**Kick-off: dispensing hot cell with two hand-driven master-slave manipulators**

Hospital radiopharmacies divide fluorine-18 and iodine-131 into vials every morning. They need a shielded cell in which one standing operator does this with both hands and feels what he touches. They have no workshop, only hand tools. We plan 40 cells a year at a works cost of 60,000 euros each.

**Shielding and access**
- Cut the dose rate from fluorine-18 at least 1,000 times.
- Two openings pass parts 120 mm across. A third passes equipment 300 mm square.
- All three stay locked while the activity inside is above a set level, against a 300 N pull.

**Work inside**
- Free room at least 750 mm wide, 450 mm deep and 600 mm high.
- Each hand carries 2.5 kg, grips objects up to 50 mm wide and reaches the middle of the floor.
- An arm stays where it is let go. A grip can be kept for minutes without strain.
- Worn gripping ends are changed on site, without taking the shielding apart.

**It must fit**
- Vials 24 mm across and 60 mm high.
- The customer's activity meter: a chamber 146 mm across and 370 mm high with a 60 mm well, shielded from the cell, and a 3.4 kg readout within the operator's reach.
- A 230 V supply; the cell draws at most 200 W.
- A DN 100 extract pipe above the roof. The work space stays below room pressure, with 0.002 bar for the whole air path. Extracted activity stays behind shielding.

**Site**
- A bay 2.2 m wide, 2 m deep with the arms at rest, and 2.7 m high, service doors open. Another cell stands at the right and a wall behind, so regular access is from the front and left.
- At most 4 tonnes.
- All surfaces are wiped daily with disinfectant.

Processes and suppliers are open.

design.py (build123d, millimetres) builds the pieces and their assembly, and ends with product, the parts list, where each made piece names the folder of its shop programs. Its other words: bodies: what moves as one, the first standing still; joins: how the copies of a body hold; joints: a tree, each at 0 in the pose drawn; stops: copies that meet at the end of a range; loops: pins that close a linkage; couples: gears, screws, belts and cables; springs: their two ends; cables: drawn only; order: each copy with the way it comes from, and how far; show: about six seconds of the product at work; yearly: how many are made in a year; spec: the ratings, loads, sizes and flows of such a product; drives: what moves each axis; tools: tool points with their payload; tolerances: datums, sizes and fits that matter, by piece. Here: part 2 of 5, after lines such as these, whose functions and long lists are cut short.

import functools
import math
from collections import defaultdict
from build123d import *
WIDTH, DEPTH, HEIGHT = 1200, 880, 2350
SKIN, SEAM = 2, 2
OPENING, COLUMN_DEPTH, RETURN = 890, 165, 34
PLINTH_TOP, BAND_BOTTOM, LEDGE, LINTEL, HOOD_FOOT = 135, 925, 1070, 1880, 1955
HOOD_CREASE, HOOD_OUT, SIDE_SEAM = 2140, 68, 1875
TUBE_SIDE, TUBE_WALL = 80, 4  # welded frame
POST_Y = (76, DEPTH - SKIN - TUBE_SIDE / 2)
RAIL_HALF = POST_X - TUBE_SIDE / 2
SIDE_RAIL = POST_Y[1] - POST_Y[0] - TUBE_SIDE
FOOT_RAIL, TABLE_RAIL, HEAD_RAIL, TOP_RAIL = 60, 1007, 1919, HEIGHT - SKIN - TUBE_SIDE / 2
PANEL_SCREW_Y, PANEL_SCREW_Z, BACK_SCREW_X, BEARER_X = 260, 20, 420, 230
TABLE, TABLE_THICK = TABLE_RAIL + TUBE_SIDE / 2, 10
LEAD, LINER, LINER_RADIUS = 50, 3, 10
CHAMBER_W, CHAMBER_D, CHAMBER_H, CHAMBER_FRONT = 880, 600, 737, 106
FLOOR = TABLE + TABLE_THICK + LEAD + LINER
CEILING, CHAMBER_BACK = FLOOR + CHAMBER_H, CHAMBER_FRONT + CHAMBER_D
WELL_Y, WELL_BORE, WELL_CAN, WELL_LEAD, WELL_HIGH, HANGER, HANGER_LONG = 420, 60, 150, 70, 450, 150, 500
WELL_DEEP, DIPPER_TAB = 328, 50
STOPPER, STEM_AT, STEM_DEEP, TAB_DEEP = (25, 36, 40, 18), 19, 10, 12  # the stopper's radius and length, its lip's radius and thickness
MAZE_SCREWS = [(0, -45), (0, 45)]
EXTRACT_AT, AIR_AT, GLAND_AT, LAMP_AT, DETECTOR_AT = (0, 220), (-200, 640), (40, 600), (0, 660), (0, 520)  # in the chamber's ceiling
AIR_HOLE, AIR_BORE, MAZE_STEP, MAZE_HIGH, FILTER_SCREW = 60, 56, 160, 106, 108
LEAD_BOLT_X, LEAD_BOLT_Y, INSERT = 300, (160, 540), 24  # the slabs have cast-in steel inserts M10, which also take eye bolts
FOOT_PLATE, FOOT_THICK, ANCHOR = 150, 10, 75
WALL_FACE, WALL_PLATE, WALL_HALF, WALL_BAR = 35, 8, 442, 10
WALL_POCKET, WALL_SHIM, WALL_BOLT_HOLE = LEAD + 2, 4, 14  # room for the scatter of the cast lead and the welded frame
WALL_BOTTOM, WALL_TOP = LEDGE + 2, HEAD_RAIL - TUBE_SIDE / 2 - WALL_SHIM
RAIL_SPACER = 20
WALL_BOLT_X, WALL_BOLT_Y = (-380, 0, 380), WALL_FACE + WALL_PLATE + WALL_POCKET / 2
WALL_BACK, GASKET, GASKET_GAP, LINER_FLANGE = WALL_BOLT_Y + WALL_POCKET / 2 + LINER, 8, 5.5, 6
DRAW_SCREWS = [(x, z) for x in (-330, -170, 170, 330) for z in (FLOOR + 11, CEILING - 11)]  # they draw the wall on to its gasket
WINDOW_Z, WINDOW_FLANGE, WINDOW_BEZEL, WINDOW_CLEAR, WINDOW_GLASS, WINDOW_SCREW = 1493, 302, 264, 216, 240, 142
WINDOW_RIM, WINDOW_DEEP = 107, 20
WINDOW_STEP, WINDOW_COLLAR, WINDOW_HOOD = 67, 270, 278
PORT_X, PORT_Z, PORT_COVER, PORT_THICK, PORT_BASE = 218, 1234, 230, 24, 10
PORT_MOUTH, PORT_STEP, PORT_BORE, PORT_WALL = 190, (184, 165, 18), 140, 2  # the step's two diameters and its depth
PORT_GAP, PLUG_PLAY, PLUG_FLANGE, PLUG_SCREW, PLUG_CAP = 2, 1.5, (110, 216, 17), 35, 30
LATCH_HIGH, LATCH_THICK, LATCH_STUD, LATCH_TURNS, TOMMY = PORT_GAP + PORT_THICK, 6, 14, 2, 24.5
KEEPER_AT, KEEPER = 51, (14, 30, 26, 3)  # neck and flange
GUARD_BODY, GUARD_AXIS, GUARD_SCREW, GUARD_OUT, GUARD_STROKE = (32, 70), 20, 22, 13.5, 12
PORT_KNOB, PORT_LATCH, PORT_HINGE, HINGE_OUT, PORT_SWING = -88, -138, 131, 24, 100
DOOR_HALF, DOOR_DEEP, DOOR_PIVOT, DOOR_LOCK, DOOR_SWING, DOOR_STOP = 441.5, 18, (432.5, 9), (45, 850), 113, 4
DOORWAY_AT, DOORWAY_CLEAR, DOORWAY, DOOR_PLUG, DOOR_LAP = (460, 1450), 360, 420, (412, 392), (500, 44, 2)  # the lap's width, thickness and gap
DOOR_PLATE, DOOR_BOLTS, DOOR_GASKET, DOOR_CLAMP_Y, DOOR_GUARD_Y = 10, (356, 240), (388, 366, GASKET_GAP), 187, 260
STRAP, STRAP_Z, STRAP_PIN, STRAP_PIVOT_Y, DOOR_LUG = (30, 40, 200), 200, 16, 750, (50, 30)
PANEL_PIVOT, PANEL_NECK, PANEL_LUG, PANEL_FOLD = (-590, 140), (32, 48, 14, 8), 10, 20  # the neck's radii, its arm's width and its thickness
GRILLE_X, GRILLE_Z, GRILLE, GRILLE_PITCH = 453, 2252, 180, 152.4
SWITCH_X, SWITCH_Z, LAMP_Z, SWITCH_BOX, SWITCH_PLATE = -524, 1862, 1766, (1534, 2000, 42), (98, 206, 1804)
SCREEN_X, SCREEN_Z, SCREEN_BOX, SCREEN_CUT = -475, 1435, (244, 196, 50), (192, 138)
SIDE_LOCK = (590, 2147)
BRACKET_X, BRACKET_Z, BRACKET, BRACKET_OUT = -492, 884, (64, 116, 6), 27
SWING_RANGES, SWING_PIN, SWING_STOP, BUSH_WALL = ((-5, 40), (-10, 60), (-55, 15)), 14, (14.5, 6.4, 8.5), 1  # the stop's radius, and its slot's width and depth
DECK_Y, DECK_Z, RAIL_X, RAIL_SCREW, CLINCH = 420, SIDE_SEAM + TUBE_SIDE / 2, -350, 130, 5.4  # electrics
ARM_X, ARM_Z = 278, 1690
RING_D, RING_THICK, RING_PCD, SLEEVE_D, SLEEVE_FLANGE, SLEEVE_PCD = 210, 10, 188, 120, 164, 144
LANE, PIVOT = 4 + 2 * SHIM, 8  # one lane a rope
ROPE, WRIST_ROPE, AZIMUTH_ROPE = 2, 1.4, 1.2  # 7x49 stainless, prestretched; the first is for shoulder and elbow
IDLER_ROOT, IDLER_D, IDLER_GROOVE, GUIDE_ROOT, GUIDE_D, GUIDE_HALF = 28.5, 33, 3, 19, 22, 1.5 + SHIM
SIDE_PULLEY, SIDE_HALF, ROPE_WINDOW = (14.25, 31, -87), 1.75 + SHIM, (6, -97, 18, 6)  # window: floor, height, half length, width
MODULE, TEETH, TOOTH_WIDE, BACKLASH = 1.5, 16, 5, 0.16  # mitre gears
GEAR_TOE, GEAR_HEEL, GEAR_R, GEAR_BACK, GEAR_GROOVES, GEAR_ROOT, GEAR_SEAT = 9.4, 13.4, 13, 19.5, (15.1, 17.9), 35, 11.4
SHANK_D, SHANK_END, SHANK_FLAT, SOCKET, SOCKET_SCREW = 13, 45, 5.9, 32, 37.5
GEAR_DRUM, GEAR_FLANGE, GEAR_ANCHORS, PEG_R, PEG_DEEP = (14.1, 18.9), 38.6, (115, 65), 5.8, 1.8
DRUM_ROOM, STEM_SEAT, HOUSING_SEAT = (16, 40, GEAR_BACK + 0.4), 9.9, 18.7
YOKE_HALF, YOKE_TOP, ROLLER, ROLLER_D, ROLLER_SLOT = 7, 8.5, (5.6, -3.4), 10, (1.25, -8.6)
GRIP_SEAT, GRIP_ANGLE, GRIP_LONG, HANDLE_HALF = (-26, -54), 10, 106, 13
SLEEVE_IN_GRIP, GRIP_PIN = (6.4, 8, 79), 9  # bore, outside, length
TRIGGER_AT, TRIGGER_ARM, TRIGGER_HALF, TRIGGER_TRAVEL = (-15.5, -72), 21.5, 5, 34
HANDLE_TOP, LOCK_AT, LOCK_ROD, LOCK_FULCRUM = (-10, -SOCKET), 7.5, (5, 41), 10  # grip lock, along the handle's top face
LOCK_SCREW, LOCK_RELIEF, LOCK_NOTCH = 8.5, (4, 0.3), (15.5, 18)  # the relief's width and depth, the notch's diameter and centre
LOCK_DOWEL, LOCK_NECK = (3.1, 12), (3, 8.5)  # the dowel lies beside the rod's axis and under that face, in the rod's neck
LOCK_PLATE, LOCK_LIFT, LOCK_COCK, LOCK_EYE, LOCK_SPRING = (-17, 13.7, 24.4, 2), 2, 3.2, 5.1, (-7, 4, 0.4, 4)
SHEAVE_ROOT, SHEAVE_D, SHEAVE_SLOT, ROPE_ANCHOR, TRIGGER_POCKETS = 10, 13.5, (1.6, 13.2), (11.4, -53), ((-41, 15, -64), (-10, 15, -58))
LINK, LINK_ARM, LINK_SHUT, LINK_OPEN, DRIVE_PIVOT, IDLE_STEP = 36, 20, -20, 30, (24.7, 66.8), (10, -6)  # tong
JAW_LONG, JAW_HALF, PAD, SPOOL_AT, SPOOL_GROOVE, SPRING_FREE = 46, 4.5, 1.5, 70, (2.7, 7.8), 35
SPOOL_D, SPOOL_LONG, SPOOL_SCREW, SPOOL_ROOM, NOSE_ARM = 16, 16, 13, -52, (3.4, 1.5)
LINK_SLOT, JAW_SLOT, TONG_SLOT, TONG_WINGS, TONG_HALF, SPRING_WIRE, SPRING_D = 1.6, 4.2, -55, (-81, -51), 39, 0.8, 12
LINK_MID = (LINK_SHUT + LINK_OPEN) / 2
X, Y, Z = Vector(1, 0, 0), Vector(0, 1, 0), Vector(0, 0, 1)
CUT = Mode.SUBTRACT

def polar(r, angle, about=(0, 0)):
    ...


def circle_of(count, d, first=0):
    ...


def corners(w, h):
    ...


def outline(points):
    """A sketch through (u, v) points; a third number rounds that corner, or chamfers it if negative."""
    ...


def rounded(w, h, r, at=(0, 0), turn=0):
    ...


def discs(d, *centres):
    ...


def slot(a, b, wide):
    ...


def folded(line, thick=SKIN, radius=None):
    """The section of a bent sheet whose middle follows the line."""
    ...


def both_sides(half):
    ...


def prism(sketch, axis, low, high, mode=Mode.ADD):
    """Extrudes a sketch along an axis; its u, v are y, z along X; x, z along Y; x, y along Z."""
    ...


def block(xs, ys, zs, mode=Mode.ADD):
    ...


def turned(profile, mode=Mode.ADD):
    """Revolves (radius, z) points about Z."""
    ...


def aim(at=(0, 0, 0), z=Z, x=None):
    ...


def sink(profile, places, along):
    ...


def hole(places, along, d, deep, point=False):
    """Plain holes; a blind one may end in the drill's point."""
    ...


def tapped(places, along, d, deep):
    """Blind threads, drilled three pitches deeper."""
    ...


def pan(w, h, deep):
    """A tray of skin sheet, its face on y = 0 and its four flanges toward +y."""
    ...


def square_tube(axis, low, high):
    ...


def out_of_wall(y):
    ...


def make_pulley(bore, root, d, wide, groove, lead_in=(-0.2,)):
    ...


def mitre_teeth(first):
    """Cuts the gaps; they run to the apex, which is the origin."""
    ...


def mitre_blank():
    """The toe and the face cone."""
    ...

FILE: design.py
def make_side_gear():
    """A mitre gear with a drum behind its teeth; two opposed ropes share one and a half turns on it, enough for elevation and twist together."""
    # The rated load on a level tong pulls 90 N on each drum; four ropes of 75 kN, each set to 50 N, let the tong give 5 degrees
    (near, far), flange, root, recess, seat = GEAR_DRUM, GEAR_FLANGE / 2, GEAR_ROOT / 2, HOUSING_SEAT - 0.3, BEARINGS["Gear"][2] / 2
    drum = [(GEAR_R, GEAR_HEEL + 0.1), (flange, GEAR_HEEL + 0.1), (flange, near), (root, near), (root, far), (flange, far), (flange, GEAR_BACK)]
    with BuildPart() as gear:
        turned([(3.9, GEAR_TOE), *mitre_blank(), *drum, (DRUM_ROOM[0] / 2 + 1, GEAR_BACK), (DRUM_ROOM[0] / 2 + 1, recess),
                (seat, recess, -0.3), (seat, GEAR_SEAT), (4.5, GEAR_SEAT), (4.5, GEAR_SEAT - 0.2), (3.9, GEAR_SEAT - 0.2)])
        mitre_teeth(180 / TEETH)
        hole([(0, -PEG_R, GEAR_TOE)], Z, 2, PEG_DEEP + 0.5, point=True)
        for way in (Vector(polar(1, angle)) for angle in GEAR_ANCHORS):  # the ropes' nipples
            hole([way * (root - 3) + Z * GEAR_BACK], -Z, 3.5, GEAR_BACK - near - 0.1, point=True)
            hole([way * flange + Z * z for z in GEAR_GROOVES], -way, WRIST_ROPE + 0.1, flange - root + 3)
    return gear.part


def make_output_gear():
    r, seat, head, floor = SHANK_D / 2 - 0.02, 5 - 0.005, BEARINGS["Gear"][2] / 2 - 0.005, STEM_SEAT + BEARINGS["Gear"][3]
    with BuildPart() as gear:
        turned([(head, GEAR_TOE), *mitre_blank(), (GEAR_R, GEAR_HEEL + 1.2), (8.5, GEAR_HEEL + 1.2), (8.5, floor + 3, -0.5), (r, floor + 3, 0.8), (r, SHANK_END, -0.3),
                (seat, SHANK_END, -0.2), (seat, SHANK_END - 3), (4.4, SHANK_END - 3), (4.4, floor), (head, floor)])
        mitre_teeth(0)
        block((SHANK_FLAT, 8), (-5, 5), (SOCKET_SCREW - 3, SOCKET_SCREW + 3), CUT)
    return gear.part


def make_yoke():
    """The block between the side gears, with the hollow stem that the output gear runs on; its rollers lie just under the axis, where elevation hardly draws on the grip cord."""
    clip, top, foot = -SHANK_END, YOKE_TOP, 0.3 - GEAR_TOE
    with BuildPart() as yoke:
        turned([(1.25, top), (9.8, top), (9.8, -7.3), (6.4, -7.3), (6.4, foot), (3.6, foot), (3.6, -STEM_SEAT), (3, -STEM_SEAT), (3, clip), (2, clip), (2, clip - 0.75), (3, clip - 0.75), (3, clip - 2.2, -0.3), (1.25, clip - 2.2)])
        block((-YOKE_HALF, YOKE_HALF), (-8, 8), (-60, 10), Mode.INTERSECT)
        block((-ROLLER_SLOT[0], ROLLER_SLOT[0]), (-10, 10), (ROLLER_SLOT[1], 10), CUT)
        hole([(-10, 0, 0)], X, 5, 20)
        hole([(-10, 0, PEG_R), *((-10, side * ROLLER[0], ROLLER[1]) for side in (1, -1))], X, 2, 20)
    return yoke.part


def make_trunnion():
    with BuildPart() as pin:
        turned([(0, 2), (2.515, 2, -0.3), (2.515, YOKE_HALF), (3.6, YOKE_HALF), (3.6, GEAR_SEAT), (3, GEAR_SEAT), (3, HOUSING_SEAT + 2.8, -0.3), (0, HOUSING_SEAT + 2.8)])
    return pin.part


def make_sleeve(bore, d, long):
    with BuildPart() as sleeve:
        turned([(bore / 2, -long / 2), (d / 2, -long / 2, -0.2), (d / 2, long / 2, -0.2), (bore / 2, long / 2)])
    return sleeve.part


def make_grip_roller():
    return make_sleeve(2.1, ROLLER_D, 2 * ROLLER_SLOT[0] - 0.2)


def make_guide_spacer():
    return make_sleeve(6.1, 7.8, GEAR_GROOVES[0] - 2 * GUIDE_HALF - 0.05)


def make_side_pulley_pin():
    end = SIDE_PULLEY[0] + SIDE_HALF - 0.05
    with BuildPart() as pin:
        turned([(0, -end), (2.995, -end, -0.2), (2.995, end, -0.2), (0, end)])
        for way in (Z, -Z):
            tapped([way * end], -way, 4, 7)
    return pin.part


# ---------------------------------------------------------------- handle and tong: -z is the twist axis

def grip_way():
    return Vector(0, *polar(1, 180 + GRIP_ANGLE))


def trigger_stops():
    """The pins that the trigger's short arm meets, released and pulled."""
    return [polar(6.01, side * (TRIGGER_TRAVEL / 2 + 90), polar(along, side * TRIGGER_TRAVEL / 2, TRIGGER_AT)) for side, along in ((1, 19), (-1, 12))]


def grip_seat():
    return [polar(16, GRIP_ANGLE + turn, GRIP_SEAT) for turn in (90, -90)]


def lock_seat():
    """On the handle's top face: z is the lock rod's axis, y points away from the grip."""
    front = Vector(0, *HANDLE_TOP)
    back = (Vector(0, *grip_seat()[0]) - front).normalized()
    return Plane(front + back * LOCK_AT, X, back.cross(X))


def lock_depth(pulled):
    """How far under that face the rod's end meets the trigger's short arm."""
    seat, up = lock_seat(), Vector(0, *polar(1, 90 + TRIGGER_TRAVEL / 2 - pulled))
    return ((seat.origin - Vector(0, *TRIGGER_AT)).dot(up) - 4 - 0.4 * LOCK_ROD[0] * abs(seat.y_dir.dot(up))) / seat.z_dir.dot(up)


def grip_pin():
    return Vector(0, *polar(GRIP_PIN, GRIP_ANGLE + 90, GRIP_SEAT))


def make_handle_body():
    lock, (released, pulled) = lock_seat(), trigger_stops()
    crest = lock.origin + lock.y_dir * (LOCK_FULCRUM + 2)
    with BuildPart() as body:
        prism(outline([(crest.Y, crest.Z), *grip_seat(), (-21, -82, 6), (-2, -92, 10), (24, -68, 26), (19, -38, 12), (11, -SOCKET)]), "X", -HANDLE_HALF, HANDLE_HALF)
        chamfer([e for f in body.faces().filter_by(Plane.YZ) for e in f.edges()], 1)
        hole([(0, 0, 0)], -Z, SHANK_D, SOCKET + 17)
        hole([(0, 0, -SOCKET)], -Z, 3, 35)
        for back, front, ceiling in TRIGGER_POCKETS:
            prism(rounded(2 * TRIGGER_HALF + 0.4, front - back, 4.5, (0, (back + front) / 2)), "Z", -100, ceiling, CUT)
        hole([(-HANDLE_HALF, *p) for p in (TRIGGER_AT, pulled, ROPE_ANCHOR)], X, 4, 2 * HANDLE_HALF)
        hole([(HANDLE_HALF, *released)], -X, 4, HANDLE_HALF)
        hole([lock.origin], -lock.z_dir, LOCK_ROD[0], 33)
        hole([lock_dowel()], X, 3, 2 * HANDLE_HALF)
        hole([lock.origin + lock.y_dir * LOCK_SPRING[0]], -lock.z_dir, LOCK_SPRING[1] + 0.3, LOCK_SPRING[3], point=True)
        tapped([lock.origin + lock.y_dir * LOCK_FULCRUM + X * side * LOCK_SCREW for side in (1, -1)], -lock.z_dir, 3, 6.2)
        hole([(0, *ROPE_ANCHOR)], -Z, 2, 8)
        hole([grip_pin()], -grip_way(), 3, 6, point=True)
        hole([(-HANDLE_HALF, 0, -SOCKET_SCREW)], X, 4, 8)
        tapped([(0, *GRIP_SEAT)], -grip_way(), 6, 11)
    return body.part


def make_lock_plate():
    """Cocks on the lock rod, as in a bar clamp: the thumb pushes the rod after the trigger to keep a grip, and presses the plate's tail to let go."""
    tail, nose, wide, thick = LOCK_PLATE
    with BuildPart() as plate:
        prism(rounded(wide, nose - tail, 2, (0, (nose + tail) / 2)), "Z", -thick / 2, thick / 2)
        hole([(0, 0, -thick / 2)], Z, LOCK_EYE, thick)
        hole([(side * LOCK_SCREW, LOCK_FULCRUM, -thick / 2) for side in (1, -1)], Z, 3.4, thick)
        hole([(0, LOCK_NOTCH[1], -thick / 2)], Z, LOCK_NOTCH[0], thick)  # goes round the wrist's shank
        block((-wide, wide), (LOCK_FULCRUM - LOCK_RELIEF[0], LOCK_FULCRUM), (thick / 2 - LOCK_RELIEF[1], thick), CUT)  # its outer edge is the fulcrum, under the middle of the screws' heads
    return plate.part


def lock_dowel():
    seat = lock_seat()
    return seat.origin + seat.y_dir * LOCK_DOWEL[0] - seat.z_dir * LOCK_DOWEL[1] - X * HANDLE_HALF


def lock_neck():
    shoulder = round(lock_depth(0) - LOCK_DOWEL[1] - 1.45, 1)
    return shoulder, shoulder + LOCK_NECK[1]


def make_lock_rod():
    """Its end at z = 0 props the trigger's short arm; a dowel in its neck keeps it in the handle."""
    # With the handle twisted over 70 degrees, the lock meets the wrist at 108 degrees of elevation or more
    r, neck, (low, high) = LOCK_ROD[0] / 2 - 0.015, LOCK_NECK[0] / 2, lock_neck()
    with BuildPart() as rod:
        turned([(0, 0), (r, 0, -0.5), (r, low), (neck, low), (neck, high), (r, high), (r, LOCK_ROD[1], -0.8), (0, LOCK_ROD[1])])
    return rod.part


def lock_spring_long():
    at, d, _, sunk = LOCK_SPRING
    return sunk + LOCK_LIFT - LOCK_PLATE[3] / 2 - (at + d / 2) * math.tan(math.radians(LOCK_COCK))


def make_lock_spring():
    _, d, wire, _ = LOCK_SPRING
    return make_ring(d - 2 * wire, d, lock_spring_long())


def make_grip():
    """Rows: along the grip, its width, its height and how far its middle is lifted."""
    rows = [(0, 25, 30, 0), (8, 28, 35, 0), (20, 30, 38, -1), (34, 28, 32, 0), (48, 26, 27, 1), (64, 28, 29, 1), (80, 31, 32, 0.5), (93, 30, 31, 0), (102, 24, 25, 0), (GRIP_LONG, 15, 15, 0)]
    with BuildPart() as grip:
        for along, wide, high, lift in rows:
            with BuildSketch(Plane.XY.offset(along)), Locations((0, lift)):
                Ellipse(wide / 2, high / 2)
        loft()
        _, d, long = SLEEVE_IN_GRIP
        sink([(0, 0), (d / 2 + 0.15, 0), (d / 2 + 0.15, long), (5.8, long), (5.8, GRIP_LONG), (0, GRIP_LONG)], [(0, 0, 0)], Z)
        hole([(0, GRIP_PIN, 0)], Z, 3.2, 7)
    return grip.part


def make_grip_sleeve():
    """Takes the screw's preload off the plastic."""
    return make_ring(*SLEEVE_IN_GRIP)


def trigger_eye():
    return polar(TRIGGER_ARM, TRIGGER_TRAVEL / 2)


def make_trigger():
    """About its pivot, released; the cord runs round a sheave in the short arm and back to the body, so that it is drawn 25 mm."""
    blade = [(0, 0), (-3, -17), (-48, -59), (-75, -76)]
    with BuildPart() as trigger:
        with BuildSketch(Plane.YZ.offset(-TRIGGER_HALF)):
            add([folded(blade, 6, 14), discs(10), slot((0, 0), trigger_eye(), 8)])
            for amount in (4.5, -4.5):  # rounds the inside corners
                offset(amount=amount)
        extrude(amount=2 * TRIGGER_HALF)
        hole([(-TRIGGER_HALF, 0, 0)], X, 4.1, 2 * TRIGGER_HALF)
        hole([(-TRIGGER_HALF, *trigger_eye())], X, 4, 2 * TRIGGER_HALF)
        block((-SHEAVE_SLOT[0], SHEAVE_SLOT[0]), (SHEAVE_SLOT[1], 30), (-10, 20), CUT)
    return trigger.part


def make_trigger_sheave():
    return make_pulley(4.1, SHEAVE_ROOT, SHEAVE_D, 3, 1.4, ())


def tong_pivots():
    return [DRIVE_PIVOT, (DRIVE_PIVOT[0] + IDLE_STEP[0], DRIVE_PIVOT[1] + IDLE_STEP[1])]


def link_stop():
    """The pin that the drive link's arm meets when the jaw is open."""
    root, tip = NOSE_ARM
    way = 180 + LINK_MID - LINK_OPEN
    edge = way + math.degrees(math.atan((root - tip) / LINK_ARM))
    return polar(1.55, edge - 90, polar(12, edge, polar(root, way - 90, DRIVE_PIVOT)))


def make_tong_body():
    with BuildPart() as body:
        prism(discs(20), "Z", TONG_WINGS[0], -SOCKET)
        prism(rounded(2 * TONG_HALF, 2 * JAW_HALF + 1, 3), "Z", *TONG_WINGS)
        fillet([e for e in body.edges().filter_by(Axis.Z) if 5 < abs(e.center().X) < 9.5], 7)
        block((-40, 40), (-LINK_SLOT, LINK_SLOT), (-90, TONG_SLOT), CUT)
        hole([(0, 0, -SOCKET)], -Z, SHANK_D, 50)
        hole([(0, 0, SPOOL_ROOM)], -Z, SPOOL_D, 50)
        hole([(side * x, -10, -s) for x, s in (*tong_pivots(), link_stop()) for side in (1, -1)], Y, 3, 20)
        hole([(-10, 0, -SOCKET_SCREW)], X, 4, 5)
    return body.part


def make_tong_boot():
    """A silicone sleeve, stretched over the tong's coupling to seal it, and rolled back to reach the set screw."""
    with BuildPart() as boot:
        turned([(6.1, 1.5), (11, 1.5, 1), (11.3, -17.5), (9.45, -17.5), (9.45, 0), (6.1, 0)])
    return boot.part


def make_spool():
    """The grip cord pulls it back against the spring; the links' noses ride in its groove. The cord's eye hangs on a cross screw: with that out, the tong slips off the cord."""
    r, (near, far) = SPOOL_D / 2 - 0.04, SPOOL_GROOVE
    with BuildPart() as spool:
        turned([(1.25, 0), (r, 0, -0.3), (r, near), (2, near), (2, far), (r, far), (r, SPOOL_LONG, -0.3), (3, SPOOL_LONG), (3, far + 2), (1.25, far + 0.95)])
        hole([(0, -r, SPOOL_SCREW)], Y, 3, SPOOL_D)
    return spool.part


def make_tong_spring():
    return make_ring(SPRING_D - 2 * SPRING_WIRE, SPRING_D, SPOOL_AT - SHANK_END)


def link_nose():
    return polar(LINK_ARM, 180 + LINK_MID)


def make_link(nose):
    with BuildPart() as link:
        with BuildSketch(Plane.XY.offset(-1.5)):
            add(slot((0, 0), (0, LINK), 7))
            if nose:
                arm = outline([(0, -NOSE_ARM[0]), (LINK_ARM, -NOSE_ARM[1]), (LINK_ARM, NOSE_ARM[1]), (0, NOSE_ARM[0])])
                add([Rot(0, 0, 180 + LINK_MID) * arm, discs(5, link_nose())])
        extrude(amount=3)
        hole([(0, 0, -1.5), (0, LINK, -1.5)], Z, 3.1, 3)
    return link.part


def make_drive_link():
    return make_link(True)


def make_idle_link():
    return make_link(False)


def jaw_face():
    """From the drive link's pin; shut, the pads meet on the axis."""
    return PAD - DRIVE_PIVOT[0] - LINK * math.sin(math.radians(LINK_SHUT))


def make_jaw():
    face = jaw_face()
    with BuildPart() as jaw:
        prism(outline([(face, -3, 2), (7, -10.5, 3), (14.5, -10.5, 4), (14.5, -2, 4), (1, 14, 10), (face + 3.5, JAW_LONG, 1.5), (face, JAW_LONG)]), "Z", -JAW_HALF, JAW_HALF)
        block((face, 20), (-12, JAW_SLOT), (-LINK_SLOT, LINK_SLOT), CUT)
        hole([(0, 0, -JAW_HALF), (*IDLE_STEP, -JAW_HALF)], Z, 3, 2 * JAW_HALF)
    return jaw.part


def make_jaw_pad():
    with BuildPart() as pad:
        prism(rounded(2 * JAW_HALF, 28, 1), "Z", 0, PAD)
    return pad.part


# ---------------------------------------------------------------- cell frame and shielding, all

def make_post():
    with BuildPart() as post:
        square_tube("Z", FOOT_THICK, HEIGHT - SKIN)
    return post.part


def make_foot_plate():
    """It is levelled on shims, and takes an M16 floor anchor."""
    middle = (FOOT_PLATE - TUBE_SIDE) / 2
    with BuildPart() as plate:
        prism(rounded(FOOT_PLATE, FOOT_PLATE, 2 * TUBE_WALL, (middle, middle)), "Z", 0, FOOT_THICK)
        hole([(ANCHOR, ANCHOR, 0), (0, 0, 0)], Z, 18, FOOT_THICK)  # the second vents the post
    return plate.part


def rail_bolts():
    return [(x, WALL_BOLT_Y - POST_Y[0], -TUBE_SIDE / 2) for x in WALL_BOLT_X]


def make_wall_rail():
    with BuildPart() as rail:
        square_tube("X", -RAIL_HALF, RAIL_HALF)
        hole(rail_bolts(), Z, WALL_BOLT_HOLE, TUBE_SIDE)
    return rail.part


def make_rail_lead():
    """Fills the rails over and under the wall, and so laps its two level seams; it ends short of the rail's welds."""
    side = TUBE_SIDE - 2 * TUBE_WALL - 2
    with BuildPart() as bar:
        prism(rounded(side, side, 5, (0, -1)), "X", -WALL_HALF - 15, WALL_HALF + 15)
        hole(rail_bolts(), Z, RAIL_SPACER + 0.2, TUBE_SIDE)
    return bar.part


def make_rail_spacer():
    """Stands between the rail's two walls, and takes a wall bolt's preload."""
    return make_ring(WALL_BOLT_HOLE, RAIL_SPACER, TUBE_SIDE - 2 * TUBE_WALL)


def make_back_rail():
    with BuildPart() as rail:
        square_tube("X", -RAIL_HALF, RAIL_HALF)
        hole([(x, TUBE_SIDE / 2, 0) for x in (-BACK_SCREW_X, BACK_SCREW_X)], -Y, 4, TUBE_WALL)
    return rail.part


def make_side_rail():
    with BuildPart() as rail:
        square_tube("Y", -SIDE_RAIL / 2, SIDE_RAIL / 2)
        hole([(TUBE_SIDE / 2, y, z) for y, z in corners(2 * PANEL_SCREW_Y, 2 * PANEL_SCREW_Z)], -X, 4, TUBE_WALL)
    return rail.part


def make_bearer():
    with BuildPart() as rail:
        square_tube("Y", -SIDE_RAIL / 2, SIDE_RAIL / 2)
    return rail.part


def hangers():
    return [(x, WELL_Y + y) for x, y in corners(2 * HANGER, 2 * HANGER)]


def lead_bolts():
    """They pass floor and roof slab into the edges of the upright slabs."""
    return [p for side in (-1, 1) for p in [*((side * (LEAD_HALF + LEAD / 2), y) for y in LEAD_BOLT_Y), (side * LEAD_BOLT_X, LEAD_BACK + LEAD / 2)]]


def make_table():
    with BuildPart() as table:
        block((1 - RAIL_HALF, RAIL_HALF - 1), (POST_Y[0] - TUBE_SIDE / 2, POST_Y[1] - TUBE_SIDE / 2 + 20), (TABLE, TABLE + TABLE_THICK))
        hole([(0, WELL_Y, TABLE)], Z, WELL_CAN, TABLE_THICK)
        hole([(x, WALL_BOLT_Y, TABLE) for x in WALL_BOLT_X], Z, WALL_BOLT_HOLE, TABLE_THICK)
        hole([(*p, TABLE) for p in lead_bolts()], Z, 12, TABLE_THICK)
        hole([(*p, TABLE) for p in hangers()], Z, 10, TABLE_THICK)
    return table.part


def make_sill():
    with BuildPart() as sill:
        block((-WALL_HALF, WALL_HALF), (WALL_BOLT_Y - 25, WALL_BOLT_Y + 25), (TABLE + TABLE_THICK, WALL_BOTTOM))
        hole([(x, WALL_BOLT_Y, WALL_BOTTOM) for x in WALL_BOLT_X], -Z, WALL_BOLT_HOLE, 20)
    return sill.part


def make_well_platform():
    with BuildPart() as platform:
        prism(rounded(2 * HANGER + 50, 2 * HANGER + 50, 25), "Z", -TABLE_THICK, 0)
        hole([(*p, 0) for p in corners(2 * HANGER, 2 * HANGER)], -Z, 11, TABLE_THICK)
        hole([(0, 0, 0)], -Z, 20, TABLE_THICK)
        hole([(*p, 0) for p in MAZE_SCREWS], -Z, 10, TABLE_THICK)
    return platform.part


def make_lead_well():
    with BuildPart() as well:
        turned([(10, 0), (WELL_CAN / 2 + WELL_LEAD, 0), (WELL_CAN / 2 + WELL_LEAD, WELL_HIGH), (WELL_CAN / 2, WELL_HIGH), (WELL_CAN / 2, WELL_LEAD), (10, WELL_LEAD)])
    return well.part


def make_ion_chamber():
    with BuildPart() as can:
        turned([(0, 0), (WELL_CAN / 2 - 2, 0), (WELL_CAN / 2 - 2, 370), (WELL_BORE / 2, 370), (WELL_BORE / 2, 110), (0, 110)])
    return can.part


def make_well_liner():
    """Closes the chamber's floor over the well."""
    r = WELL_BORE / 2 - 2
    with BuildPart() as cup:
        turned([(0, -WELL_DEEP - 2), (r, -WELL_DEEP - 2), (r, 0), (45, 0), (45, 2), (r - 2, 2), (r - 2, -WELL_DEEP), (0, -WELL_DEEP)])
    return cup.part


def make_dipper():
    """Carries a vial down the well; its stem ends in the stopper, whose lip carries it 1 above the well's bottom."""
    with BuildPart() as dipper:
        turned([(0, 0), (24, 0, -3), (24, 30), (14, 30, -2), (14, 4), (0, 4)])
        prism(discs(7, (0, STEM_AT)), "Z", 29, WELL_DEEP + 1 - STOPPER[1] + STEM_DEEP)
    return dipper.part


def make_dipper_stopper():
    """Closes the well's mouth to radiation; z = 0 is the lip's underside. Stem and tab sit in blind holes, so that no straight way leads through."""
    r, long, lip, thick = STOPPER
    with BuildPart() as stopper:
        turned([(0, -long), (r, -long, -1), (r, 0), (lip, 0), (lip, thick, -2), (0, thick)])
        hole([(0, STEM_AT, -long)], Z, 7.2, STEM_DEEP)
        block((-12.1, 12.1), (-4.1, 4.1), (thick - TAB_DEEP, thick), CUT)
    return stopper.part


def make_dipper_tab():
    """A tong takes the dipper by it."""
    long = DIPPER_TAB - 2 - STOPPER[3] + TAB_DEEP
    with BuildPart() as tab:
        prism(rounded(24, long, 3, (0, long / 2)), "Y", -4, 4)
    return tab.part


LEAD_HALF, LEAD_FRONT, LEAD_BACK = CHAMBER_W / 2 + LINER, WALL_BACK + 1, CHAMBER_BACK + LINER
LEAD_SIDE, ROOF_TOP = LEAD_HALF + LEAD, CEILING + LINER + LEAD
DOOR_LEAD_X = -LEAD_SIDE - DOOR_LAP[2] - DOOR_LAP[1]
DOOR_FACE = DOOR_LEAD_X - DOOR_PLATE
STRAP_PIVOT, KEEP_FACE, DOOR_TOP = (DOOR_FACE - STRAP[0] / 2, STRAP_PIVOT_Y), DOOR_FACE + LATCH_HIGH, DOORWAY_AT[1] + DOOR_LAP[0] / 2
DOOR_GUARD = aim((-LEAD_SIDE, DOOR_GUARD_Y, DOOR_TOP + KEEPER[3] + 2), -X, -Y)


def edge_inserts(points):
    return [((*p, z), way, 10, INSERT) for p in points for z, way in ((FLOOR - LINER, Z), (CEILING + LINER, -Z))]


def door_bolts():
    return [(DOORWAY_AT[0] + y, DOORWAY_AT[1] + z) for y, z in corners(*DOOR_BOLTS)]


def keep_bolts():
    return [(DOOR_CLAMP_Y, DOORWAY_AT[1] + side * 45) for side in (-1, 1)]


def guard_screws(z=0):
    return [(side * GUARD_SCREW, GUARD_BODY[1] / 2, z) for side in (-1, 1)]


INSERTS = {  # cast into the lead: mouth, way in, thread and depth
    "Side lead": edge_inserts([(LEAD / 2, y) for y in LEAD_BOLT_Y]),
    "Back lead": edge_inserts([p for p in lead_bolts() if p[1] > LEAD_BACK]),
    "Doorway lead": edge_inserts([p for p in lead_bolts() if p[0] < -LEAD_HALF]) + [((-LEAD_SIDE, *p), X, 10, INSERT) for p in keep_bolts()] + [((DOOR_GUARD * Pos(p)).position, X, 5, 15) for p in guard_screws()],
    "Door lead": [((DOOR_LEAD_X, *p), X, 10, INSERT) for p in door_bolts()],
    "Air maze": [((side * FILTER_SCREW - MAZE_STEP, 0, MAZE_HIGH), -Z, 6, 15) for side in (-1, 1)],
    "Port plug": [((0, KEEPER_AT, -WALL_PLATE - LEAD), Z, 8, 15)],
}


def inserts(piece):
    for at, way, d, deep in INSERTS[piece]:
        hole([at], way, d, deep)


def level_slab(low):
    """Its two ears reach forward beside the wall."""
    front = WALL_FACE + WALL_PLATE
    prism(outline(both_sides([(LEAD_HALF, LEAD_FRONT), (LEAD_HALF, front), (LEAD_SIDE, front), (LEAD_SIDE, LEAD_BACK + LEAD)])), "Z", low, low + LEAD)
    hole([(*p, low) for p in lead_bolts()], Z, 12, LEAD)


def make_floor_lead():
    with BuildPart() as slab:
        level_slab(FLOOR - LINER - LEAD)
        hole([(0, WELL_Y, FLOOR)], -Z, WELL_BORE, 60)
    return slab.part


def make_side_lead():
    with BuildPart() as slab:
        block((0, LEAD), (WALL_FACE + WALL_PLATE, LEAD_BACK), (FLOOR - LINER, CEILING + LINER))
        inserts("Side lead")
    return slab.part


def make_doorway_lead():
    with BuildPart() as slab:
        block((-LEAD_SIDE, -LEAD_HALF), (WALL_FACE + WALL_PLATE, LEAD_BACK), (FLOOR - LINER, CEILING + LINER))
        prism(rounded(DOORWAY, DOORWAY, 20, DOORWAY_AT), "X", -LEAD_SIDE, -LEAD_HALF, CUT)
        inserts("Doorway lead")
    return slab.part


def make_back_lead():
    with BuildPart() as slab:
        block((-LEAD_SIDE, LEAD_SIDE), (LEAD_BACK, LEAD_BACK + LEAD), (FLOOR - LINER, CEILING + LINER))
        inserts("Back lead")
    return slab.part


def make_roof_lead():
    with BuildPart() as slab:
        level_slab(ROOF_TOP - LEAD)
        block((-600, 600), (0, POST_Y[0] + TUBE_SIDE / 2 + 1), (WALL_TOP + 1, ROOF_TOP), CUT)
        hole([(*at, ROOF_TOP) for at in (EXTRACT_AT, AIR_AT)], -Z, AIR_HOLE + 1, LEAD)
        hole([(*GLAND_AT, ROOF_TOP)], -Z, 40, LEAD)
    return slab.part


def make_air_maze():
    """Lead cast round a stainless duct with two bends, which no straight line passes; the duct's end goes down to the liner."""
    half = AIR_HOLE / 2 + LEAD
    with BuildPart() as maze:
        block((-MAZE_STEP - FILTER_SCREW - 12, half), (-half, half), (0, MAZE_HIGH))
        prism(discs(AIR_HOLE - 0.2), "Z", -LEAD - LINER, 0)
        prism(slot((0, 0), (-MAZE_STEP, 0), AIR_BORE + 2), "Z", 2, MAZE_HIGH - LEAD, CUT)
        hole([(0, 0, 2)], -Z, AIR_BORE, LEAD + LINER + 2)
        hole([(-MAZE_STEP, 0, MAZE_HIGH)], -Z, AIR_BORE, LEAD)
        inserts("Air maze")
    return maze.part


def make_cable_maze():
    """Covers the gland's hole, and hangs under the meter's; the cables leave by a groove in its foot. On the roof it is glued, and its screw holes stay empty."""
    with BuildPart() as maze:
        prism(rounded(160, 140, 10), "Z", 0, LEAD + 20)
        prism(slot((0, 0), (-100, 0), 30), "Z", 0, 20, CUT)
        hole([(*p, 0) for p in MAZE_SCREWS], Z, 12, LEAD + 20)
    return maze.part


def ceiling_studs():
    return [(x + LAMP_AT[0], LAMP_AT[1]) for x in (-140, 140)] + [(x + DETECTOR_AT[0], DETECTOR_AT[1]) for x in (-32, 32)]


def make_liner():
    mid = LINER / 2
    with BuildPart() as liner:
        prism(folded([(CHAMBER_FRONT, FLOOR - mid), (CHAMBER_BACK + mid, FLOOR - mid), (CHAMBER_BACK + mid, CEILING + mid), (CHAMBER_FRONT, CEILING + mid)], LINER, LINER_RADIUS), "X", -CHAMBER_W / 2, CHAMBER_W / 2)
        hole([(0, WELL_Y, FLOOR)], -Z, WELL_BORE, LINER)
        hole([(*at, CEILING) for at in (EXTRACT_AT, AIR_AT)], Z, AIR_HOLE, LINER)
        hole([(*GLAND_AT, CEILING)], Z, 20, LINER)
    return liner.part


def make_liner_end():
    corner = LINER_RADIUS + LINER
    with BuildPart() as end:
        prism(outline([(CHAMBER_FRONT, FLOOR - LINER), (LEAD_BACK, FLOOR - LINER, corner), (LEAD_BACK, CEILING + LINER, corner), (CHAMBER_FRONT, CEILING + LINER)]), "X", 0, LINER)
    return end.part


def make_doorway_end():
    with BuildPart() as end:
        add(make_liner_end())
        prism(rounded(DOORWAY_CLEAR, DOORWAY_CLEAR, 10, DOORWAY_AT), "X", 0, LINER, CUT)
    return end.part


def make_liner_flange():
    """Seats the wall's gasket, and keeps spills in the chamber."""
    middle = (0, (FLOOR + CEILING) / 2)
    with BuildPart() as flange:
        prism(rounded(CHAMBER_W, CHAMBER_H, 0, middle), "Y", WALL_BACK + GASKET_GAP, WALL_BACK + GASKET_GAP + LINER_FLANGE)
        prism(rounded(CHAMBER_W - 46, CHAMBER_H - 46, 8, middle), "Y", 0, 200, CUT)
        hole([(x, WALL_BACK + GASKET_GAP, z) for x, z in DRAW_SCREWS], Y, 6.5, LINER_FLANGE)
    return flange.part


def make_deck():
    with BuildPart() as deck:
        prism(rounded(WIDTH - 60, 200, 5, (0, DECK_Y)), "Z", DECK_Z, DECK_Z + 3)
        hole([(RAIL_X + side * RAIL_SCREW, DECK_Y, DECK_Z) for side in (-1, 1)], Z, CLINCH, 3)
    return deck.part


# ---------------------------------------------------------------- shield door, guard locks and the left panels' hinges, all

DOOR_INSIDE = -LEAD_HALF - DOOR_GASKET[2]


def make_door_lead():
    """A tapered plug on a flange that laps the doorway by 40; its back is hollowed to the shield's thickness."""
    wide, thick, _ = DOOR_LAP
    with BuildPart() as slab:
        prism(rounded(wide, wide, 10, DOORWAY_AT), "X", DOOR_LEAD_X, DOOR_LEAD_X + thick)
        loft([Plane.YZ.offset(x) * rounded(side, side, 20, DOORWAY_AT) for x, side in zip((DOOR_LEAD_X + thick, DOOR_INSIDE - LINER), DOOR_PLUG)])
        prism(rounded(310, 310, 20, DOORWAY_AT), "X", DOOR_LEAD_X, DOOR_INSIDE - LINER - LEAD, CUT)
        hole([(-LEAD_SIDE - GUARD_AXIS, DOOR_GUARD_Y, DOOR_TOP)], -Z, KEEPER[0] + 0.2, KEEPER[1] + 1)
        inserts("Door lead")
    return slab.part


def make_door_plate():
    with BuildPart() as plate:
        prism(rounded(DOOR_LAP[0], DOOR_LAP[0], 10, DOORWAY_AT), "X", DOOR_FACE, DOOR_LEAD_X)
        hole([(DOOR_FACE, *p) for p in door_bolts()], X, 11, DOOR_PLATE)
    return plate.part


def make_door_lining():
    with BuildPart() as sheet:
        prism(rounded(DOOR_PLUG[1], DOOR_PLUG[1], 20, DOORWAY_AT), "X", DOOR_INSIDE - LINER, DOOR_INSIDE)
    return sheet.part


def make_door_gasket():
    """The shut door squeezes it by 30%."""
    outer, inner, _ = DOOR_GASKET
    with BuildPart() as gasket:
        prism(rounded(outer, outer, 20, DOORWAY_AT) - rounded(inner, inner, 14, DOORWAY_AT), "X", DOOR_INSIDE, DOOR_INSIDE + GASKET)
    return gasket.part


def make_door_strap():
    wide, high, long = STRAP
    with BuildPart() as strap:
        block((-wide / 2, wide / 2), (wide / 2 - long, wide / 2), (0, high))
        hole([(0, 0, 0)], Z, STRAP_PIN + 2 * BUSH_WALL, high)
    return strap.part


def strap_swing():
    """The straps meet the rear post's round corner."""
    r = 2 * TUBE_WALL
    corner = Vector(SKIN + r - WIDTH / 2, POST_Y[1] - TUBE_SIDE / 2 + r) - Vector(STRAP_PIVOT)
    return corner.get_angle(-Y) - math.degrees(math.asin((r + STRAP[0] / 2 + 0.05) / corner.length))


def make_door_lug():
    """The left panel's magnet holds on the outer face of the upper one."""
    wide, high = DOOR_LUG
    with BuildPart() as lug:
        block((1 - wide / 2, 1 + wide / 2), (-20, POST_Y[1] - TUBE_SIDE / 2 - STRAP_PIVOT_Y), (-high, 0))
        hole([(0, 0, 0)], -Z, STRAP_PIN, high)
    return lug.part


def make_door_keep():
    with BuildPart() as keep:
        prism(rounded(30, 120, 0, (DOOR_CLAMP_Y, DOORWAY_AT[1])), "X", KEEP_FACE, -LEAD_SIDE)
        hole([(KEEP_FACE, *p) for p in keep_bolts()], X, 11, 40)
    return keep.part


def make_keeper():
    """A guard lock's bolt drops behind its flange on a port, and into its bore on the shield door."""
    neck, long, flange, thick = KEEPER
    with BuildPart() as keeper:
        turned([(4.5, 0), (neck / 2, 0, -0.5), (neck / 2, long), (flange / 2, long), (flange / 2, long + thick, -0.5), (4.5, long + thick)])
    return keeper.part


def make_guard_lock():
    side, long = GUARD_BODY
    with BuildPart() as lock:
        block((-side / 2, side / 2), (0, long), (0, side))
        prism(rounded(2 * GUARD_SCREW + 12, long, 3, (0, long / 2)), "Z", 0, 4)
        hole(guard_screws(), Z, 6, 4)
        hole([(0, 0, GUARD_AXIS)], Y, 8.1, 30 + GUARD_STROKE)
    return lock.part


def make_guard_bolt():
    with BuildPart() as bolt:
        prism(discs(8, (0, GUARD_AXIS)), "Y", -GUARD_OUT, 30)
        chamfer(bolt.edges().sort_by(Axis.Y)[0], 0.8)
    return bolt.part

def panel_swing():
    """The neck's arm meets the column's edge."""
    edge = Vector(SKIN - WIDTH / 2, COLUMN_DEPTH) - Vector(PANEL_PIVOT)
    return edge.get_angle(X) - math.degrees(math.asin((PANEL_NECK[2] / 2 + 0.05) / edge.length))


def make_panel_neck():
    """A gooseneck, which swings the panel out round the column's edge from a pivot behind the skin."""
    inner, outer, wide, thick = PANEL_NECK
    panel = SKIN - WIDTH / 2 - PANEL_PIVOT[0]
    with BuildPart() as neck:
        with BuildSketch():
            add((discs(2 * outer) - discs(2 * inner)) & outline([(panel, -wide / 2), (outer + 1, -wide / 2), (outer + 1, outer + 1), (panel, outer + 1)]))
            add([slot((0, 0), (inner + 4, 0), wide), outline([(panel, inner + 4), (panel + 16, inner + 4), (panel + 16, 150, 10), (panel, 150)])])
            Circle(3.1, mode=CUT)
        extrude(amount=thick)
    return neck.part


def make_panel_lug():
    post = POST_Y[0] + TUBE_SIDE / 2 - PANEL_PIVOT[1]
    with BuildPart() as lug:
        prism(outline([(0, post), (30, post), (8, 9, 6), (-7, 9, 6), (-7, -8)]), "Z", -PANEL_LUG, 0)
        hole([(0, 0, 0)], -Z, 6, PANEL_LUG)
    return lug.part


def make_panel_keep():
    """The side lock's cam turns behind it."""
    y, z = SIDE_LOCK
    with BuildPart() as keep:
        prism(outline([(y - 20, TOP_RAIL - TUBE_SIDE / 2), (y - 20, z + 30, 10), (y + 20, z + 30, 10), (y + 20, TOP_RAIL - TUBE_SIDE / 2)]), "X", DOOR_DEEP, DOOR_DEEP + DOOR_STOP)
    return keep.part


# ---------------------------------------------------------------- shield wall, window and ports

def wall_openings(window, port):
    for sketch in (discs(SLEEVE_D + 0.5, (-ARM_X, ARM_Z), (ARM_X, ARM_Z)), discs(port + 2 * PORT_WALL + 0.4, (-PORT_X, PORT_Z), (PORT_X, PORT_Z)), rounded(window, window, 3, (0, WINDOW_Z), 45)):
        prism(sketch, "Y", WALL_FACE, WALL_BACK, CUT)


def port_line(out=0):
    """The port's bore from mouth to chamber, two cones with a step between them, moved outward by out."""
    wide, narrow, deep = PORT_STEP
    return [(PORT_MOUTH / 2 + out, -WALL_PLATE * (out > 0)), (wide / 2 + out, -deep - out), (narrow / 2 + out, -deep - out), (PORT_BORE / 2 + out, -WALL_PLATE - LEAD)]


def window_screws():
    return [polar(WINDOW_SCREW * (math.sqrt(2) if k % 2 == 0 else 1), 45 * k) for k in range(8)]


def make_wall_plate():
    with BuildPart() as plate:
        block((-WALL_HALF, WALL_HALF), (WALL_FACE, WALL_FACE + WALL_PLATE), (WALL_BOTTOM, WALL_TOP))
        wall_openings(WINDOW_GLASS + 1, PORT_MOUTH)
        hole([(side * ARM_X + x, WALL_FACE, ARM_Z + z) for side in (-1, 1) for x, z in circle_of(6, RING_PCD, 30)], Y, 6, WALL_PLATE)
        hole([(x, WALL_FACE, WINDOW_Z + z) for x, z in window_screws()], Y, 5, WALL_PLATE)
    return plate.part


def make_wall_bar():
    with BuildPart() as bar:
        block((-WALL_HALF, WALL_HALF), (-WALL_POCKET / 2, WALL_POCKET / 2), (0, WALL_BAR))
        hole([(x, 0, 0) for x in WALL_BOLT_X], Z, 10, WALL_BAR)
    return bar.part


def make_wall_shim():
    """Its thickness is picked to fill the gap over the wall."""
    with BuildPart() as shim:
        prism(rounded(60, 50, 3), "Z", 0, WALL_SHIM)
        hole([(0, 0, 0)], Z, WALL_BOLT_HOLE, WALL_SHIM)
    return shim.part


def make_wall_lead():
    """Is laid on the welded plate and potted with resin; its chamfers clear the beads, and its collar goes round the window's rear block."""
    front, low, high = WALL_FACE + WALL_PLATE, WALL_BOTTOM + WALL_BAR, WALL_TOP - WALL_BAR - 1.5
    seat = port_line(PORT_WALL + 0.5)
    with BuildPart() as slab:
        prism(outline([(front, low, -7), (front + LEAD, low), (front + LEAD, high), (front, high, -7)]), "X", -WALL_HALF, WALL_HALF)
        wall_openings(WINDOW_GLASS + 1, PORT_BORE)
        sink([(0, seat[0][1]), *seat, (0, seat[-1][1])], [(side * PORT_X, WALL_FACE, PORT_Z) for side in (-1, 1)], -Y)
        prism(rounded(WINDOW_COLLAR, WINDOW_COLLAR, 5, (0, WINDOW_Z), 45) - rounded(WINDOW_CLEAR - 3, WINDOW_CLEAR - 3, 3, (0, WINDOW_Z), 45), "Y", front + LEAD, front + LEAD + WINDOW_STEP - 2)
        for z, way in ((low, Z), (high, -Z)):  # for the bolts' tips
            hole([(x, WALL_BOLT_Y, z) for x in WALL_BOLT_X], way, WALL_BOLT_HOLE, 6)
    return slab.part


def make_wall_lining():
    with BuildPart() as plate:
        block((-WALL_HALF, WALL_HALF), (WALL_BACK - LINER, WALL_BACK), (WALL_BOTTOM + 1, WALL_TOP - 1))
        wall_openings(WINDOW_HOOD - 2 * SKIN, PORT_BORE)
        hole([(x, WALL_BACK, z) for x, z in DRAW_SCREWS] + [(port_guard(side) * Pos(p)).position for side in (-1, 1) for p in guard_screws()], -Y, 5, LINER)
    return plate.part


def port_guard(side):
    return aim((side * PORT_X, WALL_BACK, PORT_Z + PORT_BORE / 2 + PORT_WALL), Y, -X)


def make_window_hood():
    """Covers the lead collar in the chamber; its corners are welded, and the glass is sealed to its face."""
    with BuildPart() as hood:
        pan(WINDOW_HOOD, WINDOW_HOOD, hood_face() - WALL_BACK)
        prism(rounded(WINDOW_CLEAR - 16, WINDOW_CLEAR - 16, 4), "Y", 0, SKIN, CUT)
    return hood.part


def hood_face():
    return WALL_FACE + WALL_PLATE + LEAD + WINDOW_STEP + SKIN


def make_wall_gasket():
    """The liner's flange squeezes it by three tenths."""
    middle = (0, (FLOOR + CEILING) / 2)
    with BuildPart() as gasket:
        prism(rounded(CHAMBER_W - 2, CHAMBER_H - 2, 4, middle), "Y", WALL_BACK, WALL_BACK + GASKET)
        prism(rounded(CHAMBER_W - 42, CHAMBER_H - 42, 8, middle), "Y", 0, 200, CUT)
        hole([(x, WALL_BACK, z) for x, z in DRAW_SCREWS], Y, 6, GASKET)
    return gasket.part


def make_lead_glass():
    with BuildPart() as glass:
        prism(rounded(WINDOW_GLASS, WINDOW_GLASS, 4), "Z", -WALL_PLATE - LEAD, 0)
        prism(rounded(WINDOW_CLEAR - 4, WINDOW_CLEAR - 4, 4), "Z", -WALL_PLATE - LEAD - WINDOW_STEP, 0)  # to match the wall's lead
    return glass.part


def make_window_flange():
    with BuildPart() as flange:
        prism(rounded(WINDOW_FLANGE, WINDOW_FLANGE, 6, turn=45), "Z", 0, 3)
        prism(rounded(WINDOW_CLEAR + 6, WINDOW_CLEAR + 6, 2, turn=45), "Z", 0, 3, CUT)
        hole([(*p, 0) for p in window_screws()], Z, 5.5, 3)
    return flange.part


def make_window_bar():
    out, inside = WINDOW_BEZEL / 2, WINDOW_RIM
    with BuildPart() as bar:
        prism(outline([(-out, out), (-inside, inside), (inside, inside), (out, out)]), "Z", 0, WINDOW_DEEP)
    return bar.part


def make_port_base():
    """Its lug points toward the middle of the cell, -x; z runs out of the wall."""
    with BuildPart() as base:
        with BuildSketch():
            add([discs(PORT_COVER - 2), outline([polar(PORT_COVER / 2 - 1, 132), (PORT_LATCH - 29, 0, 18), polar(PORT_COVER / 2 - 1, 228)]), rounded(60, 76, 4, (PORT_HINGE - 16, 0))])
            Circle(PORT_MOUTH / 2, mode=CUT)
        extrude(amount=PORT_BASE)
    return base.part


def make_port_cover():
    hub, flange, deep = PLUG_FLANGE
    with BuildPart() as cover:
        turned([(0, 0), (PORT_COVER / 2, 0, -1), (PORT_COVER / 2, PORT_THICK, -2), (0, PORT_THICK)])
        prism(discs(flange + 1) - discs(hub - 1), "Z", 0, deep, CUT)  # for the plug's flange
        hole([(PORT_KNOB, 0, PORT_THICK)], -Z, 6, PORT_THICK - deep)
        tapped([(side * PLUG_SCREW, 0, 0) for side in (-1, 1)], Z, 8, 15)
    return cover.part


def make_port_plug():
    """Tapered, so that it swings out; it reaches the back of the wall's lead, and its step and its flange lap the gap round it."""
    (hub, flange, deep), (mouth, *line), cover = PLUG_FLANGE, port_line(-PLUG_PLAY), PORT_BASE + PORT_GAP
    tip, heads = line[-1][1], PLUG_CAP + 8
    with BuildPart() as plug:
        turned([(0, cover), (hub / 2, cover), (hub / 2, cover + deep), (flange / 2, cover + deep), (flange / 2, cover), (mouth[0], cover), mouth, *line, (0, tip)])
        sink([(0, 0), (7.5, 0), (7.5, heads), (4.5, heads), (4.5, cover - tip), (0, cover - tip)], [(side * PLUG_SCREW, 0, tip) for side in (-1, 1)], Z)
        inserts("Port plug")
    return plug.part


def make_plug_cap():
    return make_disc(14.8, PLUG_CAP)


def make_port_gasket():
    """The shut cover squeezes it by a third."""
    return make_ring(PLUG_FLANGE[1] + 2, PLUG_FLANGE[1] + 10, 0, -1.5 * PORT_GAP)


def make_port_tube():
    end = out_of_wall(WALL_BACK)
    with BuildPart() as tube:
        turned([*port_line(), (PORT_BORE / 2, end), (PORT_BORE / 2 + PORT_WALL, end), *port_line(PORT_WALL)[::-1], (PORT_MOUTH / 2 + PORT_WALL, 0)])
    return tube.part


def make_knob():
    with BuildPart() as knob:
        turned([(3.3, 0), (7, 0), (7, 10), (11, 14), (11, 25, -2), (5.5, 25), (5.5, 18.5), (3.3, 18.5)])
    return knob.part


def make_hinge_lug():
    """Stands on the port's base; the hinge's axis is y."""
    with BuildPart() as lug:
        prism(outline([(-10, PORT_BASE - HINGE_OUT), (10, PORT_BASE - HINGE_OUT), (10, 10, 9.9), (-10, 10, 9.9)]), "Y", -5, 5)
        hole([(0, -5, 0)], Y, PIVOT, 10)
    return lug.part


def make_hinge_leaf():
    """Its square heel meets the port's base when the cover is open."""
    reach, (c, s) = PORT_COVER / 2 - PORT_HINGE, polar(1, PORT_SWING)
    heel = (HINGE_OUT - PORT_BASE) / (s - c)
    with BuildPart() as leaf:
        prism(outline([(reach, -8), (heel, -8, 8), (heel, heel), (reach, heel)]), "Y", -27.8, 27.8)
        hole([(0, -30, 0)], Y, PIVOT + 0.1, 60)
    return leaf.part


def make_latch_post():
    """The clamp knob draws the button down on to its top, which is level with the shut cover."""
    with BuildPart() as post:
        turned([(0, 0), (13, 0), (13, LATCH_HIGH, -0.5), (0, LATCH_HIGH)])
        tapped([(0, 0, LATCH_HIGH)], -Z, 8, LATCH_STUD + 2)
    return post.part


def make_clamp_knob():
    """20 N on its tommy pin squeeze a port's gasket; two turns back leave the button free."""
    with BuildPart() as knob:
        turned([(0, 0), (8, 0, -0.5), (8, 13), (11, 17), (11, TOMMY + 5.5, -2), (0, TOMMY + 5.5)])
        tapped([(0, 0, 0)], Z, 8, 15.5)
        hole([(-11, 0, TOMMY)], X, 4, 22)
    return knob.part


def make_latch_button():
    with BuildPart() as button:
        with BuildSketch():
            add([discs(26), slot((0, 0), (25, 0), 12)])
        extrude(amount=LATCH_THICK)
        hole([(0, 0, 0)], Z, 8.3, LATCH_THICK)
    return button.part


# ---------------------------------------------------------------- skins

MID, EDGE = SKIN / 2, OPENING / 2


def bracket_screws():
    return [(BRACKET_X + x, BRACKET_Z + z) for x, z in corners(BRACKET[0] - 16, BRACKET[1] - 16)]


def screen_box_screws():
    return [(SWITCH_X + 10 + x, SCREEN_Z + z) for x, z in corners(100, 120)]


SHELF_GROMMET = (-476, 808)


def make_column(side):
    with BuildPart() as column:
        line = [(EDGE + MID, RETURN), (EDGE + MID, MID), (WIDTH / 2 - MID, MID), (WIDTH / 2 - MID, COLUMN_DEPTH)]
        prism(folded([(side * x, y) for x, y in line]), "Z", 0, HOOD_FOOT)
        if side < 0:
            prism(rounded(80, 190, 5, (SWITCH_X, SWITCH_PLATE[2] + 10)), "Y", 0, SKIN, CUT)
            hole([(x, 0, z) for x, z in (SHELF_GROMMET, (SWITCH_X, SCREEN_Z))], Y, 25, SKIN)  # for grommets
            hole([(x, 0, z) for x, z in bracket_screws()], Y, 5.5, SKIN)
            hole([(x, 0, z) for x, z in screen_box_screws()], Y, CLINCH, SKIN)
    return column.part


def make_left_column():
    return make_column(-1)


def make_right_column():
    return make_column(1)


def make_cross_skin(line, pivot_z=None):
    """A folded strip between the columns, with the doors' pivot holes if it borders on them."""
    with BuildPart() as strip:
        prism(folded(line), "X", -EDGE, EDGE)
        if pivot_z:
            hole([(side * DOOR_PIVOT[0], DOOR_PIVOT[1], pivot_z) for side in (-1, 1)], Z, 6.2, SKIN)
    return strip.part


def make_plinth():
    return make_cross_skin([(MID, 0), (MID, PLINTH_TOP - MID), (RETURN, PLINTH_TOP - MID)], PLINTH_TOP - SKIN)


def make_band():
    return make_cross_skin([(RETURN, BAND_BOTTOM + MID), (MID, BAND_BOTTOM + MID), (MID, LEDGE - MID), (RETURN, LEDGE - MID)], BAND_BOTTOM)


def make_lintel():
    return make_cross_skin([(RETURN, LINTEL + MID), (MID, LINTEL + MID), (MID, HOOD_FOOT)])


def grille_screws(side):
    return [(side * GRILLE_X + x, GRILLE_Z + z) for x, z in corners(GRILLE_PITCH, GRILLE_PITCH)]


def make_hood():
    with BuildPart() as hood:
        prism(folded([(MID, HOOD_FOOT + 0.4), (MID - HOOD_OUT, HOOD_CREASE), (MID - HOOD_OUT, HEIGHT - SKIN)]), "X", SKIN - WIDTH / 2, WIDTH / 2 - SKIN)
        for side in (-1, 1):
            hole([(side * GRILLE_X, -HOOD_OUT, GRILLE_Z)], Y, 150, SKIN)
            hole([(x, -HOOD_OUT, z) for x, z in grille_screws(side)], Y, 4.5, SKIN)
    return hood.part


def make_hood_cheek():
    with BuildPart() as cheek:
        prism(outline([(0, HOOD_FOOT), (COLUMN_DEPTH, HOOD_FOOT), (COLUMN_DEPTH, HEIGHT - SKIN), (-HOOD_OUT, HEIGHT - SKIN), (-HOOD_OUT, HOOD_CREASE)]), "X", 0, SKIN)
    return cheek.part


INLET_AT = (-450, 520)


def maze_outlet(at):
    return at[0] - MAZE_STEP, at[1]


def make_roof():
    with BuildPart() as roof:
        block((-WIDTH / 2, WIDTH / 2), (-HOOD_OUT, DEPTH), (HEIGHT - SKIN, HEIGHT))
        hole([(*maze_outlet(EXTRACT_AT), HEIGHT)], -Z, 104, SKIN)
        hole([(*INLET_AT, HEIGHT)], -Z, 20, SKIN)
    return roof.part
